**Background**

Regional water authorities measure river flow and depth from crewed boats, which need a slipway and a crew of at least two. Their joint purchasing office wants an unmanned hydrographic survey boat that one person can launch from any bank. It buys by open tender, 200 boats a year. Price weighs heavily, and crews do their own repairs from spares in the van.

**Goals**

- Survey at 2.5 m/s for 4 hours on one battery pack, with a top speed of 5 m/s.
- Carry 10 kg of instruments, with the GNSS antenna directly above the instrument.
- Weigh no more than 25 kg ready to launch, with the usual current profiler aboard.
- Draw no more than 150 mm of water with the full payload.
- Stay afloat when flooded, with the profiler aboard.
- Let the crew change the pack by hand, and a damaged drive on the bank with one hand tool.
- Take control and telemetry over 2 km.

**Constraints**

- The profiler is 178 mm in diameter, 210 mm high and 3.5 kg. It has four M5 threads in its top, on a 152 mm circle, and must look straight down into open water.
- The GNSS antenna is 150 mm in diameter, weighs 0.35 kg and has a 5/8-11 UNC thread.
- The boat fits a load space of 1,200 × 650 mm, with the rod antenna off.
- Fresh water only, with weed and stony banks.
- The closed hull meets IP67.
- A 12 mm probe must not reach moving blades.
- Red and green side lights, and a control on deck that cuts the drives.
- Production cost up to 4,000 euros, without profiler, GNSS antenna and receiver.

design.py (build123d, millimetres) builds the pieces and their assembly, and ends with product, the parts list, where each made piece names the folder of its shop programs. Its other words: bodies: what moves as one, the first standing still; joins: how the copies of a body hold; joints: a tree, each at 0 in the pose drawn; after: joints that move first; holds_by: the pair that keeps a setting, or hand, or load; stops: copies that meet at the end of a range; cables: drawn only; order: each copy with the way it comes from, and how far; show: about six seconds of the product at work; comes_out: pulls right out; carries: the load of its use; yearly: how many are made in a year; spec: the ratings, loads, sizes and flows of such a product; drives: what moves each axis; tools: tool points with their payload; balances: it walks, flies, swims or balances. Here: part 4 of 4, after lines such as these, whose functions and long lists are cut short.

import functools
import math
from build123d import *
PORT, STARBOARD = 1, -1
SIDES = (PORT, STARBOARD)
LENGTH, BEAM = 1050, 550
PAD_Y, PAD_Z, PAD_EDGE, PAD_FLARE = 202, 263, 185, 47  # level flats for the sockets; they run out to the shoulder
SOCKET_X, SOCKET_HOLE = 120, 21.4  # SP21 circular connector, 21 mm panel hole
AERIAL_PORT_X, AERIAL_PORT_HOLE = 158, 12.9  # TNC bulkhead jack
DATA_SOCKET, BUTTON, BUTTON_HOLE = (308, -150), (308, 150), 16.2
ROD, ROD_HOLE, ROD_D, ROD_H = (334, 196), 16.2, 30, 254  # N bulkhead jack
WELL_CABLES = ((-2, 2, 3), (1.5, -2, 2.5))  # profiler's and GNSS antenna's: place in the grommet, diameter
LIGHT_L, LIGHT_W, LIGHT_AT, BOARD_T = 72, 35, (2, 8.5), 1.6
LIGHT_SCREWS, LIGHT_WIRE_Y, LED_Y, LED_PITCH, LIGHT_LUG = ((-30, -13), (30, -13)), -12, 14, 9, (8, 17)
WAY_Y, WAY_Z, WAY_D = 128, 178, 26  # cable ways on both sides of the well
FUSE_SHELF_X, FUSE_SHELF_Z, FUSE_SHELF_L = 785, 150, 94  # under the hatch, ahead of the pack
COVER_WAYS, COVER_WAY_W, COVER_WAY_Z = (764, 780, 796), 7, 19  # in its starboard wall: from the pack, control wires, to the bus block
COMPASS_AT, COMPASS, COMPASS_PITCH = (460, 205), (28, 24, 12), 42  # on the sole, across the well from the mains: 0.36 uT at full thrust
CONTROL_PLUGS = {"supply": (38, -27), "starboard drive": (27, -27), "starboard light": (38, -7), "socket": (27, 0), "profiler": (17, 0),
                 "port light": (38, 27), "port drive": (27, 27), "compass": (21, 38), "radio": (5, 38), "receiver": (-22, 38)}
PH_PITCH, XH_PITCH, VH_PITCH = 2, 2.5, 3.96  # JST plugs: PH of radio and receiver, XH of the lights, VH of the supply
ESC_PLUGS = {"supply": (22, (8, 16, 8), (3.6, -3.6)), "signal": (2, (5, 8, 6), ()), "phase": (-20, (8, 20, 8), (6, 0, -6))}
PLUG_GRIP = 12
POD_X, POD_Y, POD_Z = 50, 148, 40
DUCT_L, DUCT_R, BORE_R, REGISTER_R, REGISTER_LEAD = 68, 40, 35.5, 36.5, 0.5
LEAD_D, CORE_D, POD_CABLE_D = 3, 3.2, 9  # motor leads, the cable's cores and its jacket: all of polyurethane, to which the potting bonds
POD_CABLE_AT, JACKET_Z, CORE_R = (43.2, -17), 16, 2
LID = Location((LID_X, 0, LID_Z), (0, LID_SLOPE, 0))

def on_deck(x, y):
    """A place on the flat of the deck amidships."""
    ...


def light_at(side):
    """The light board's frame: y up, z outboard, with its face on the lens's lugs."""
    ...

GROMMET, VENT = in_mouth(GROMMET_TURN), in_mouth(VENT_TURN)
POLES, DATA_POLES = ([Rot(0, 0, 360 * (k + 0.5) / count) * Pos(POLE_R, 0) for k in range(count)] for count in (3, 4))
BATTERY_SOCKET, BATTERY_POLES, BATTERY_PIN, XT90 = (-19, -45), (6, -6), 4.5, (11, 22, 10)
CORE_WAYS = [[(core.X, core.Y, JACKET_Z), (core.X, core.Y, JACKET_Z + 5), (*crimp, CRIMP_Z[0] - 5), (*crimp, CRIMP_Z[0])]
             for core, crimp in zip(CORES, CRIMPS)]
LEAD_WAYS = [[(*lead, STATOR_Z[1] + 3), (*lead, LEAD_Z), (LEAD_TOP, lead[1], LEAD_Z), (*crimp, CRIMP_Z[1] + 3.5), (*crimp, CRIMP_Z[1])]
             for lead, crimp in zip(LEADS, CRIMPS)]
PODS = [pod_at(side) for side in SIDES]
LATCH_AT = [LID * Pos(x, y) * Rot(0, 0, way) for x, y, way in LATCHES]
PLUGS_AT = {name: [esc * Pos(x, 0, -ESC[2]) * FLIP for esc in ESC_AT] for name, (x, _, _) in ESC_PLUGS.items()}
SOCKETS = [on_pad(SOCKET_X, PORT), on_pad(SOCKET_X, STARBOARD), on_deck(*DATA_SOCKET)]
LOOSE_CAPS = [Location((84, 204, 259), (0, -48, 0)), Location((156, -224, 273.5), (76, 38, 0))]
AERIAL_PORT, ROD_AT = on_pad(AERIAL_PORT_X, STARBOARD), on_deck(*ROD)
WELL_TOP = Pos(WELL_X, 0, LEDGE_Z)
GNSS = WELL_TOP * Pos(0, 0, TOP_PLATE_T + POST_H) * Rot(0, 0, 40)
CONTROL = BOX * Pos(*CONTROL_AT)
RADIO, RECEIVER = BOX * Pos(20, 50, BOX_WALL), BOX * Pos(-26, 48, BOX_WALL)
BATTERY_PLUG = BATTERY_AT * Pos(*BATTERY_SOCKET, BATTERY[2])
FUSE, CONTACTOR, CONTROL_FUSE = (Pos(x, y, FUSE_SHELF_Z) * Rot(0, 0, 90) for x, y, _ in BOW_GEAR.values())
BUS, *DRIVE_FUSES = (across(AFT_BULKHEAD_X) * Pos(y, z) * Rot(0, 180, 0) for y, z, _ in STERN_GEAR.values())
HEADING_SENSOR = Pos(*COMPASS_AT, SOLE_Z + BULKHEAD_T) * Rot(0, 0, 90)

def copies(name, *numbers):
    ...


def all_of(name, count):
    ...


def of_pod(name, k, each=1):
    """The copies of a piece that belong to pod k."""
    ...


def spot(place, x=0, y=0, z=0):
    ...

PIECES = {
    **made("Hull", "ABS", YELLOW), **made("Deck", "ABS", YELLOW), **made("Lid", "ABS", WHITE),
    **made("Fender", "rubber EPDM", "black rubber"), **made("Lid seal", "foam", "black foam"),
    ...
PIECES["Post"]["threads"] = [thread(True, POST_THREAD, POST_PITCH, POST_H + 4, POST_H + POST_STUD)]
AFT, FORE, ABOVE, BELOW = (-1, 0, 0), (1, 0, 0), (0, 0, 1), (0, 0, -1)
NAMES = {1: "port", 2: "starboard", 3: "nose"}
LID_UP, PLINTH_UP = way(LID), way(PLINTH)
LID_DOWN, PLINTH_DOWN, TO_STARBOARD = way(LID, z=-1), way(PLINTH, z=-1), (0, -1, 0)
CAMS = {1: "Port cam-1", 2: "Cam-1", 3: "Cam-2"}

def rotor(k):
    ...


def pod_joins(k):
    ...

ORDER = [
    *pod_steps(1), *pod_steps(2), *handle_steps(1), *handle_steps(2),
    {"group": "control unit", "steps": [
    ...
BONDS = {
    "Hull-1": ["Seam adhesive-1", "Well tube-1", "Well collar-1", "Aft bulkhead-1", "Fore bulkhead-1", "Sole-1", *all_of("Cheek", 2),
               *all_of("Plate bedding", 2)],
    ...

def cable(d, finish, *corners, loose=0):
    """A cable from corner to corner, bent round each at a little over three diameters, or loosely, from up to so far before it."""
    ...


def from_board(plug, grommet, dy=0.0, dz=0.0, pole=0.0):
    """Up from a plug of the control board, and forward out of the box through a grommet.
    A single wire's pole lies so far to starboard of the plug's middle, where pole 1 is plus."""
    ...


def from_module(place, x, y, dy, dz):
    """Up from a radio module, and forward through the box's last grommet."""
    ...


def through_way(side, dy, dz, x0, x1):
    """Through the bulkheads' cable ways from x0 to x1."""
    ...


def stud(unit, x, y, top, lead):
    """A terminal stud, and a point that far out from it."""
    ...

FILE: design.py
# The pods' cables rise over the transom and arch down into their plugs.
STERN_LOOPS = {PORT: [(-30, POD_Y, 208), (60, 168, 258), (54, 174, 351), (SOCKET_X, PAD_Y, 351)],
               STARBOARD: [(-30, -120, 205), (-8, -138, 262), (16, -166, 324), (SOCKET_X, -PAD_Y, 362)]}
# Plus and minus of each controller are tied together all along their loop, as the mains are, so that their fields cancel.
SUPPLY_LOOPS = (((110, 128, 158), (125, 170, 158), (228, 165, 158), (228, 165, 225)),
                ((110, 128, 153), (125, 170, 153), (233, 165, 153), (233, 165, 225), (229, 45, 238)))


def from_plug(name, k, y, low):
    """Down from a pole of a controller's plug to the height low."""
    top = spot(PLUGS_AT[name][k - 1], 0, y, PLUG_GRIP)
    return [top, spot(PLUGS_AT[name][k - 1], 0, y, PLUG_GRIP + top[2] - low)]


def pod_cables(k):
    side, pod = SIDES[k - 1], PODS[k - 1]
    y, top = side * PAD_Y, PAD_Z + 62
    pins = sorted((spot(SOCKETS[k - 1] * pole, z=-18) for pole in POLES), key=lambda at: (side * at[1]))
    phases = zip(sorted(ESC_PLUGS["phase"][2], key=lambda pole: side * pole), pins, (180, 175, 170))
    supply = zip(ESC_PLUGS["supply"][2], SUPPLY_LOOPS, (stud(DRIVE_FUSES[k - 1], -side * 15, 0, 22, 22), stud(BUS, -side * 16, -11, 20, 23)), PAIR)
    return [
        *[cable(d, "black rubber", *[spot(pod, *corner) for corner in corners])
          for d, ways in ((LEAD_D, LEAD_WAYS), (CORE_D, CORE_WAYS)) for corners in ways],
        cable(POD_CABLE_D, "black rubber", *[spot(pod, *POD_CABLE_AT, z) for z in (JACKET_Z, -82)], *STERN_LOOPS[side], (SOCKET_X, y, top - 4),
              loose=30),
        cable(4.5, RED, *stud(BUS, -side * 16, 11, 20, 17), *stud(DRIVE_FUSES[k - 1], side * 15, 0, 22, 15)[::-1]),
        # All six leads of a controller hang in loops: the stern plate lifts 200 mm, its plugs are pulled, and it comes away.
        *[cable(3.6, "blue rubber", *from_plug("phase", k, pole, low), (50, side * 95, low), (50, pin[1], low), (*pin[:2], low), pin)
          for pole, pin, low in phases],
        *[cable(4.5, finish, *from_plug("supply", k, pole, loop[0][2]), *[(x, side * out, z) for x, out, z in loop], *end[::-1])
          for pole, loop, end, (_, finish) in supply],
        cable(2.5, "grey rubber", *from_board(f"{NAMES[k]} drive", 2 if side == PORT else 0, 2.5, 1), (226, side * 50, 164), (60, side * 20, 164),
              (60, side * 60, 190), *from_plug("signal", k, 0, 195)[::-1]),
        *[cable(1.6, finish, *from_board(f"{NAMES[k]} light", 2 if side == PORT else 1, -2 - pin, pin - 1, pin * XH_PITCH / 2),
                *through_way(side, pin, -9, 245, 680), *[spot(light_at(side), 2.1 * pin, LIGHT_WIRE_Y, z) for z in (-14, 0)])
          for pin, finish in PAIR],
    ]


RED = "red rubber"
PAIR = ((1, RED), (-1, "black rubber"))
MODULE_WIRES = ((-3, RED), (-1, "black rubber"), (1, "white rubber"), (3, "green rubber"))  # 5 V, ground, serial out and in
PLUG_TOP = [stud(BATTERY_PLUG, 0, y, 18, 26) for y in BATTERY_POLES]
INTO_WELL = [[spot(GROMMET, x, y, z) for z in (30, -25)] for x, y, _ in WELL_CABLES]
AHEAD = 600  # the harness runs outboard of the cradle from here to the bulkhead
(PACK_WAY_X, CONTROL_WAY_X, BUS_WAY_X), LUG_Z = COVER_WAYS, FUSE_SHELF_Z + COVER_WAY_Z


def to_button(x, y, pole):
    """A control wire's way from the starboard harness, across the sole abaft the well, and up to a pole of the button."""
    return [(x, y, WAY_Z - 6), *stud(on_deck(*BUTTON), pole, 0, -30, -20)[::-1]]


# Rails:
#   33 V from the pack, 48 A at full thrust and 70 A peak: XT90 plug, 80 A fuse, contactor, bus block, on 10 mm2 wire.
#   33 V, 35 A peak, from the bus block through a 40 A fuse and an XT60 plug to each speed controller, on 6 mm2.
#   Three phases, which the controller limits to 35 A, through an MR60 plug, the 50 A deck socket, plug and splice to the stator,
#   on 4 mm2: silicone wires inside, a 9 mm thin-wall PUR cable outside. The stator's own water-cooled leads are 2.5 mm2.
#   The motors have no encoder and no brake.
#   33 V, 0.8 A, from the 80 A fuse through the 3 A control fuse and the power button to the contactor's coil and the board,
#   on 0.75 mm2: the button cuts both drives and the board.
#   33 V, 0.6 A of that, through the board's own 2 A fuse to its two converters:
#   12 V, 0.8 A, for the side lights, the profiler and the capped socket (12 V, ground, RS-232 out and in),
#   each behind a resettable fuse of its own that holds 0.2 A (lights) or 0.5 A and trips at twice that;
#   5 V, 0.9 A, for processor, radio and receiver, and behind a fifth such fuse for the heading sensor.
#   The processor sends each controller a servo pulse, and reads radio, receiver and profiler on serial lines, the heading sensor on I2C.
#   Each pin-out on the board has a JST plug of its own: VH 2 for the supply, XH 2 for the lights, XH 4 for socket and profiler,
#   PH 2 for the controllers, PH 4 for radio and receiver, PH 5 for the heading sensor.
CABLES = [
    *pod_cables(1), *pod_cables(2),
    cable(6, RED, *PLUG_TOP[0], (PACK_WAY_X, -98, 232), (PACK_WAY_X, -98, LUG_Z), spot(FUSE, -19, 0, COVER_WAY_Z)),
    cable(6, RED, *stud(FUSE, 15, 0, 22, 21), spot(CONTACTOR, 10.5, 13.1, 40)),
    cable(6, RED, *[spot(CONTACTOR, x, 10, z) for x, z in ((-17, 38), (-32, 38), (-56, COVER_WAY_Z))], (BUS_WAY_X, -84, LUG_Z),
          (BUS_WAY_X, -116, WAY_Z), *through_way(STARBOARD, -3.2, -1, AHEAD, 208), (208, -60, 190), *stud(BUS, 0, 11, 20, 44)[::-1]),
    cable(6, "black rubber", *PLUG_TOP[1], (761, -106, 232), (761, -112, WAY_Z), *through_way(STARBOARD, 3.2, -1, AHEAD, 215),
          *stud(BUS, 0, -11, 20, 37)[::-1]),
    cable(2, RED, spot(FUSE, 19, 0, COVER_WAY_Z), spot(CONTROL_FUSE, -12, 0, COVER_WAY_Z)),
    cable(2, RED, *[spot(CONTROL_FUSE, 8, y, COVER_WAY_Z) for y in (-4, -17)], *through_way(STARBOARD, 3, -6, CONTROL_WAY_X + 1, 287),
          *to_button(287, 118, 3)),
    cable(2, RED, *[spot(CONTACTOR, 8, y, COVER_WAY_Z - 2) for y in (21, 27.5)], *through_way(STARBOARD, 5.5, -6, CONTROL_WAY_X - 1.5, 290),
          *to_button(290, 114, -3)),
    cable(2, "black rubber", *[spot(CONTACTOR, -8, y, COVER_WAY_Z - 4.5) for y in (21, 27.5)],
          *through_way(STARBOARD, 0.5, -6, CONTROL_WAY_X + 3, 242), *stud(BUS, 16, -11, 20, 10)[::-1]),
    cable(2, RED, *from_board("supply", 0, -2, 1.8, VH_PITCH / 2), *through_way(STARBOARD, 4, -6, 254, 284), *to_button(284, 110, -3)),
    cable(2, "black rubber", *from_board("supply", 0, 0.5, -1.8, -VH_PITCH / 2), *stud(BUS, 0, -11, 20, 10)[::-1]),
    cable(3, "grey rubber", *from_board("compass", 2, 0, 3.2), *through_way(PORT, 6, -3, 250, 300),
          *[spot(HEADING_SENSOR, 0, COMPASS[1] / 2 + lead, 8) for lead in (30, 0)]),
    cable(3, "grey rubber", *from_board("socket", 1, 2, -1), (250, -90, 188), *through_way(STARBOARD, -6, 6, 246, DATA_SOCKET[0]),
          spot(SOCKETS[2], z=-40), spot(SOCKETS[2], z=-18)),
    cable(WELL_CABLES[0][2], "black rubber", *from_board("profiler", 1, 0, 2.5), (250, -90, 192), *through_way(STARBOARD, 0, 8, 252, 440),
          (485, -135, 225), *INTO_WELL[0], spot(WELL_TOP, 42, -18, 23), spot(WELL_TOP, 42, -18, 10)),
    cable(WELL_CABLES[1][2], "black rubber", *from_module(RECEIVER, 10, -2, -2.5, 0), *through_way(STARBOARD, 6, 6, 256, 430), (478, -130, 222),
          *INTO_WELL[1], spot(GNSS, -25, 0, -30), spot(GNSS, -25, 0, 8)),
    cable(2.5, "black rubber", *from_module(RADIO, 5, 0, 2.5, 0), *through_way(PORT, 5, 5, 250, ROD[0]), (ROD[0], 165, 244), spot(ROD_AT, z=-26),
          spot(ROD_AT, z=-16)),
    cable(2.5, "black rubber", *from_module(RADIO, -5, -2, 0, 2.8), (222, 0, 175), (AERIAL_PORT_X, -PAD_Y, 200), spot(AERIAL_PORT, z=-16)),
    *[cable(1.6, finish, *[spot(CONTROL * Pos(PH_PITCH / 2 * pin, 0), *CONTROL_PLUGS[name], z) for z in (BOARD_T, 24)],
            *[spot(place, PH_PITCH / 2 * pin - 12, 8, z) for z in (32, 12)])
      for name, place in (("radio", RADIO), ("receiver", RECEIVER)) for pin, finish in MODULE_WIRES],
    # Tethers of the caps
    cable(1.2, "black rubber", spot(SOCKETS[0], -14.5, 0, 2), spot(SOCKETS[0], -22, 0, 3), spot(LOOSE_CAPS[0], 0, 0, 8.5)),
    cable(1.2, "black rubber", spot(SOCKETS[1], 0, -14.5, 2), spot(SOCKETS[1], 0, -22, 2), spot(LOOSE_CAPS[1], -19, 0, 4),
          spot(LOOSE_CAPS[1], -13, 0, 4)),
    cable(1.2, "black rubber", *[spot(SOCKETS[2], x, 0, z) for x, z in ((14.5, 2), (22, 2), (22, 12), (13, 12))]),
    cable(1.2, "black rubber", *[spot(AERIAL_PORT, x, 0, z) for x, z in ((8.5, 2), (20, 2), (18, 17), (8.5, 17))]),
]

product = {
    "name": "Unmanned hydrographic survey boat with twin water jets",
    "yearly": 200,
    "pieces": PIECES,
    "bodies": {
        "hull": ["Hull-1"],
        **{f"{NAMES[k]} rotor": rotor(k) for k in (1, 2)},
        "lid": ["Lid-1", "Lid liner-1", "Lid seal-1", *all_of("Latch housing", 3), *all_of("Latch nut", 3), *copies("Panel O-ring", 3, 4, 5)],
        **{f"{NAMES[k]} wing": [CAMS[k], *(f"{name}-{k}" for name in ("Latch wing", "Cam washer", "Cam screw"))] for k in NAMES},
    },
    "joins": [
        *[[a, b, "glue"] for a, others in BONDS.items() for b in others], *pod_joins(1), *pod_joins(2),
        *[[name, f"{NAMES[k].title()} pocket-1", "glue"] for k in (1, 2) for name in of_pod("Handle nut", k, 3)],
        *[[name, "Stern plate-1", "weld"] for name in all_of("Controller stud", 4)], ["Post dowel-1", "Post-1", "press"],
        # The straps are buckled, and the plugs are held by their spring contacts and pull out by hand
        *[[name, "Battery-1", "tie"] for name in all_of("Battery strap", 2)],
        *[[name, "Battery tray-1", "tie"] for name in all_of("Battery strap", 2)],
        ["Battery plug-1", "Battery-1", "press"],
        *[[f"{name.title()} plug-{k}", f"Speed controller-{k}", "press"] for name in ESC_PLUGS for k in (1, 2)],
    ],
    "joints": [
        *[{"name": f"{NAMES[k]} jet", "type": "hinge", "on": "hull", "moves": f"{NAMES[k]} rotor", "at": spot(PODS[k - 1], z=DUCT_L / 2),
           "axis": FORE} for k in (1, 2)],
        # The lid has no guide: the cams hold it, and once they are open a hand lifts it off any way
        {"name": "lid", "type": "slide", "on": "hull", "moves": "lid", "at": spot(LID, x=100), "axis": LID_UP, "range": [0, 80], "comes_out": True,
         "holds_by": "hand", "after": {f"{name} latch": 90 for name in NAMES.values()}},
        *[{"name": f"{name} latch", "type": "hinge", "on": "lid", "moves": f"{name} wing", "at": spot(LATCH_AT[k - 1]),
           "axis": LID_DOWN if name == "port" else LID_UP, "range": [0, 90],
           "holds_by": [f"Latch housing-{k}", f"Latch wing-{k}"]} for k, name in NAMES.items()],
    ],
    "stops": [{"joint": f"{name} latch", "at": end, "between": [f"Latch wing-{k}", f"Latch housing-{k}"]} for k, name in NAMES.items()
              for end in (0, 90)],
    # Direct drive: 750 W at 6500 rpm is 1.1 N m; 24 A rated and 35 A peak at 0.045 N m/A.
    # At that speed blades of 73 mm pitch take about 1.0 N m, and move 15 L/s at 7 m/s against the jet, the vanes and the grille:
    # 100 N from each pump at rest, and 32 N with the boat at 5 m/s.
    "drives": [{"joint": f"{NAMES[k]} jet", "by": [f"Stator-{k}", f"Magnet ring-{k}"], "rated": 1.1, "peak": 1.6, "speed": 6500 * 6, "brake": False}
               for k in (1, 2)],
    "tools": [{"on": "Instrument plate-1", "at": spot(WELL_TOP), "payload_kg": 10}],
    "balances": True,
    "carries": [{"on": ["Instrument plate-1"], "newtons": 100}],
    "cables": CABLES,
    "order": ORDER,
    "show": [
        {"move": {f"{name} latch": 90 for name in NAMES.values()}, "seconds": 0.6},
        {"move": {"lid": 80}, "seconds": 0.8},
        {"move": {"lid": 0}, "seconds": 0.8},
        {"move": {f"{name} latch": 0 for name in NAMES.values()}, "seconds": 0.6},
        {"light": True, "seconds": 0.3},
        {"move": {"port jet": -1080, "starboard jet": 1080}, "seconds": 1.5, "steady": True},
        {"move": {"port jet": -720, "starboard jet": 1440}, "seconds": 0.8, "steady": True},
        {"move": {"port jet": -1440, "starboard jet": 2160}, "seconds": 1, "steady": True},
    ],
    # 14 kg with the battery, plus 4.2 kg of profiler, plate, post and GNSS antenna in the well. The watts are the mean at 2.5 m/s.
    "spec": {"size": [LENGTH, BEAM, None], "grams": 18200, "volts": 33, "watts": 330, "run_hours": 4, "ip": 67},
}
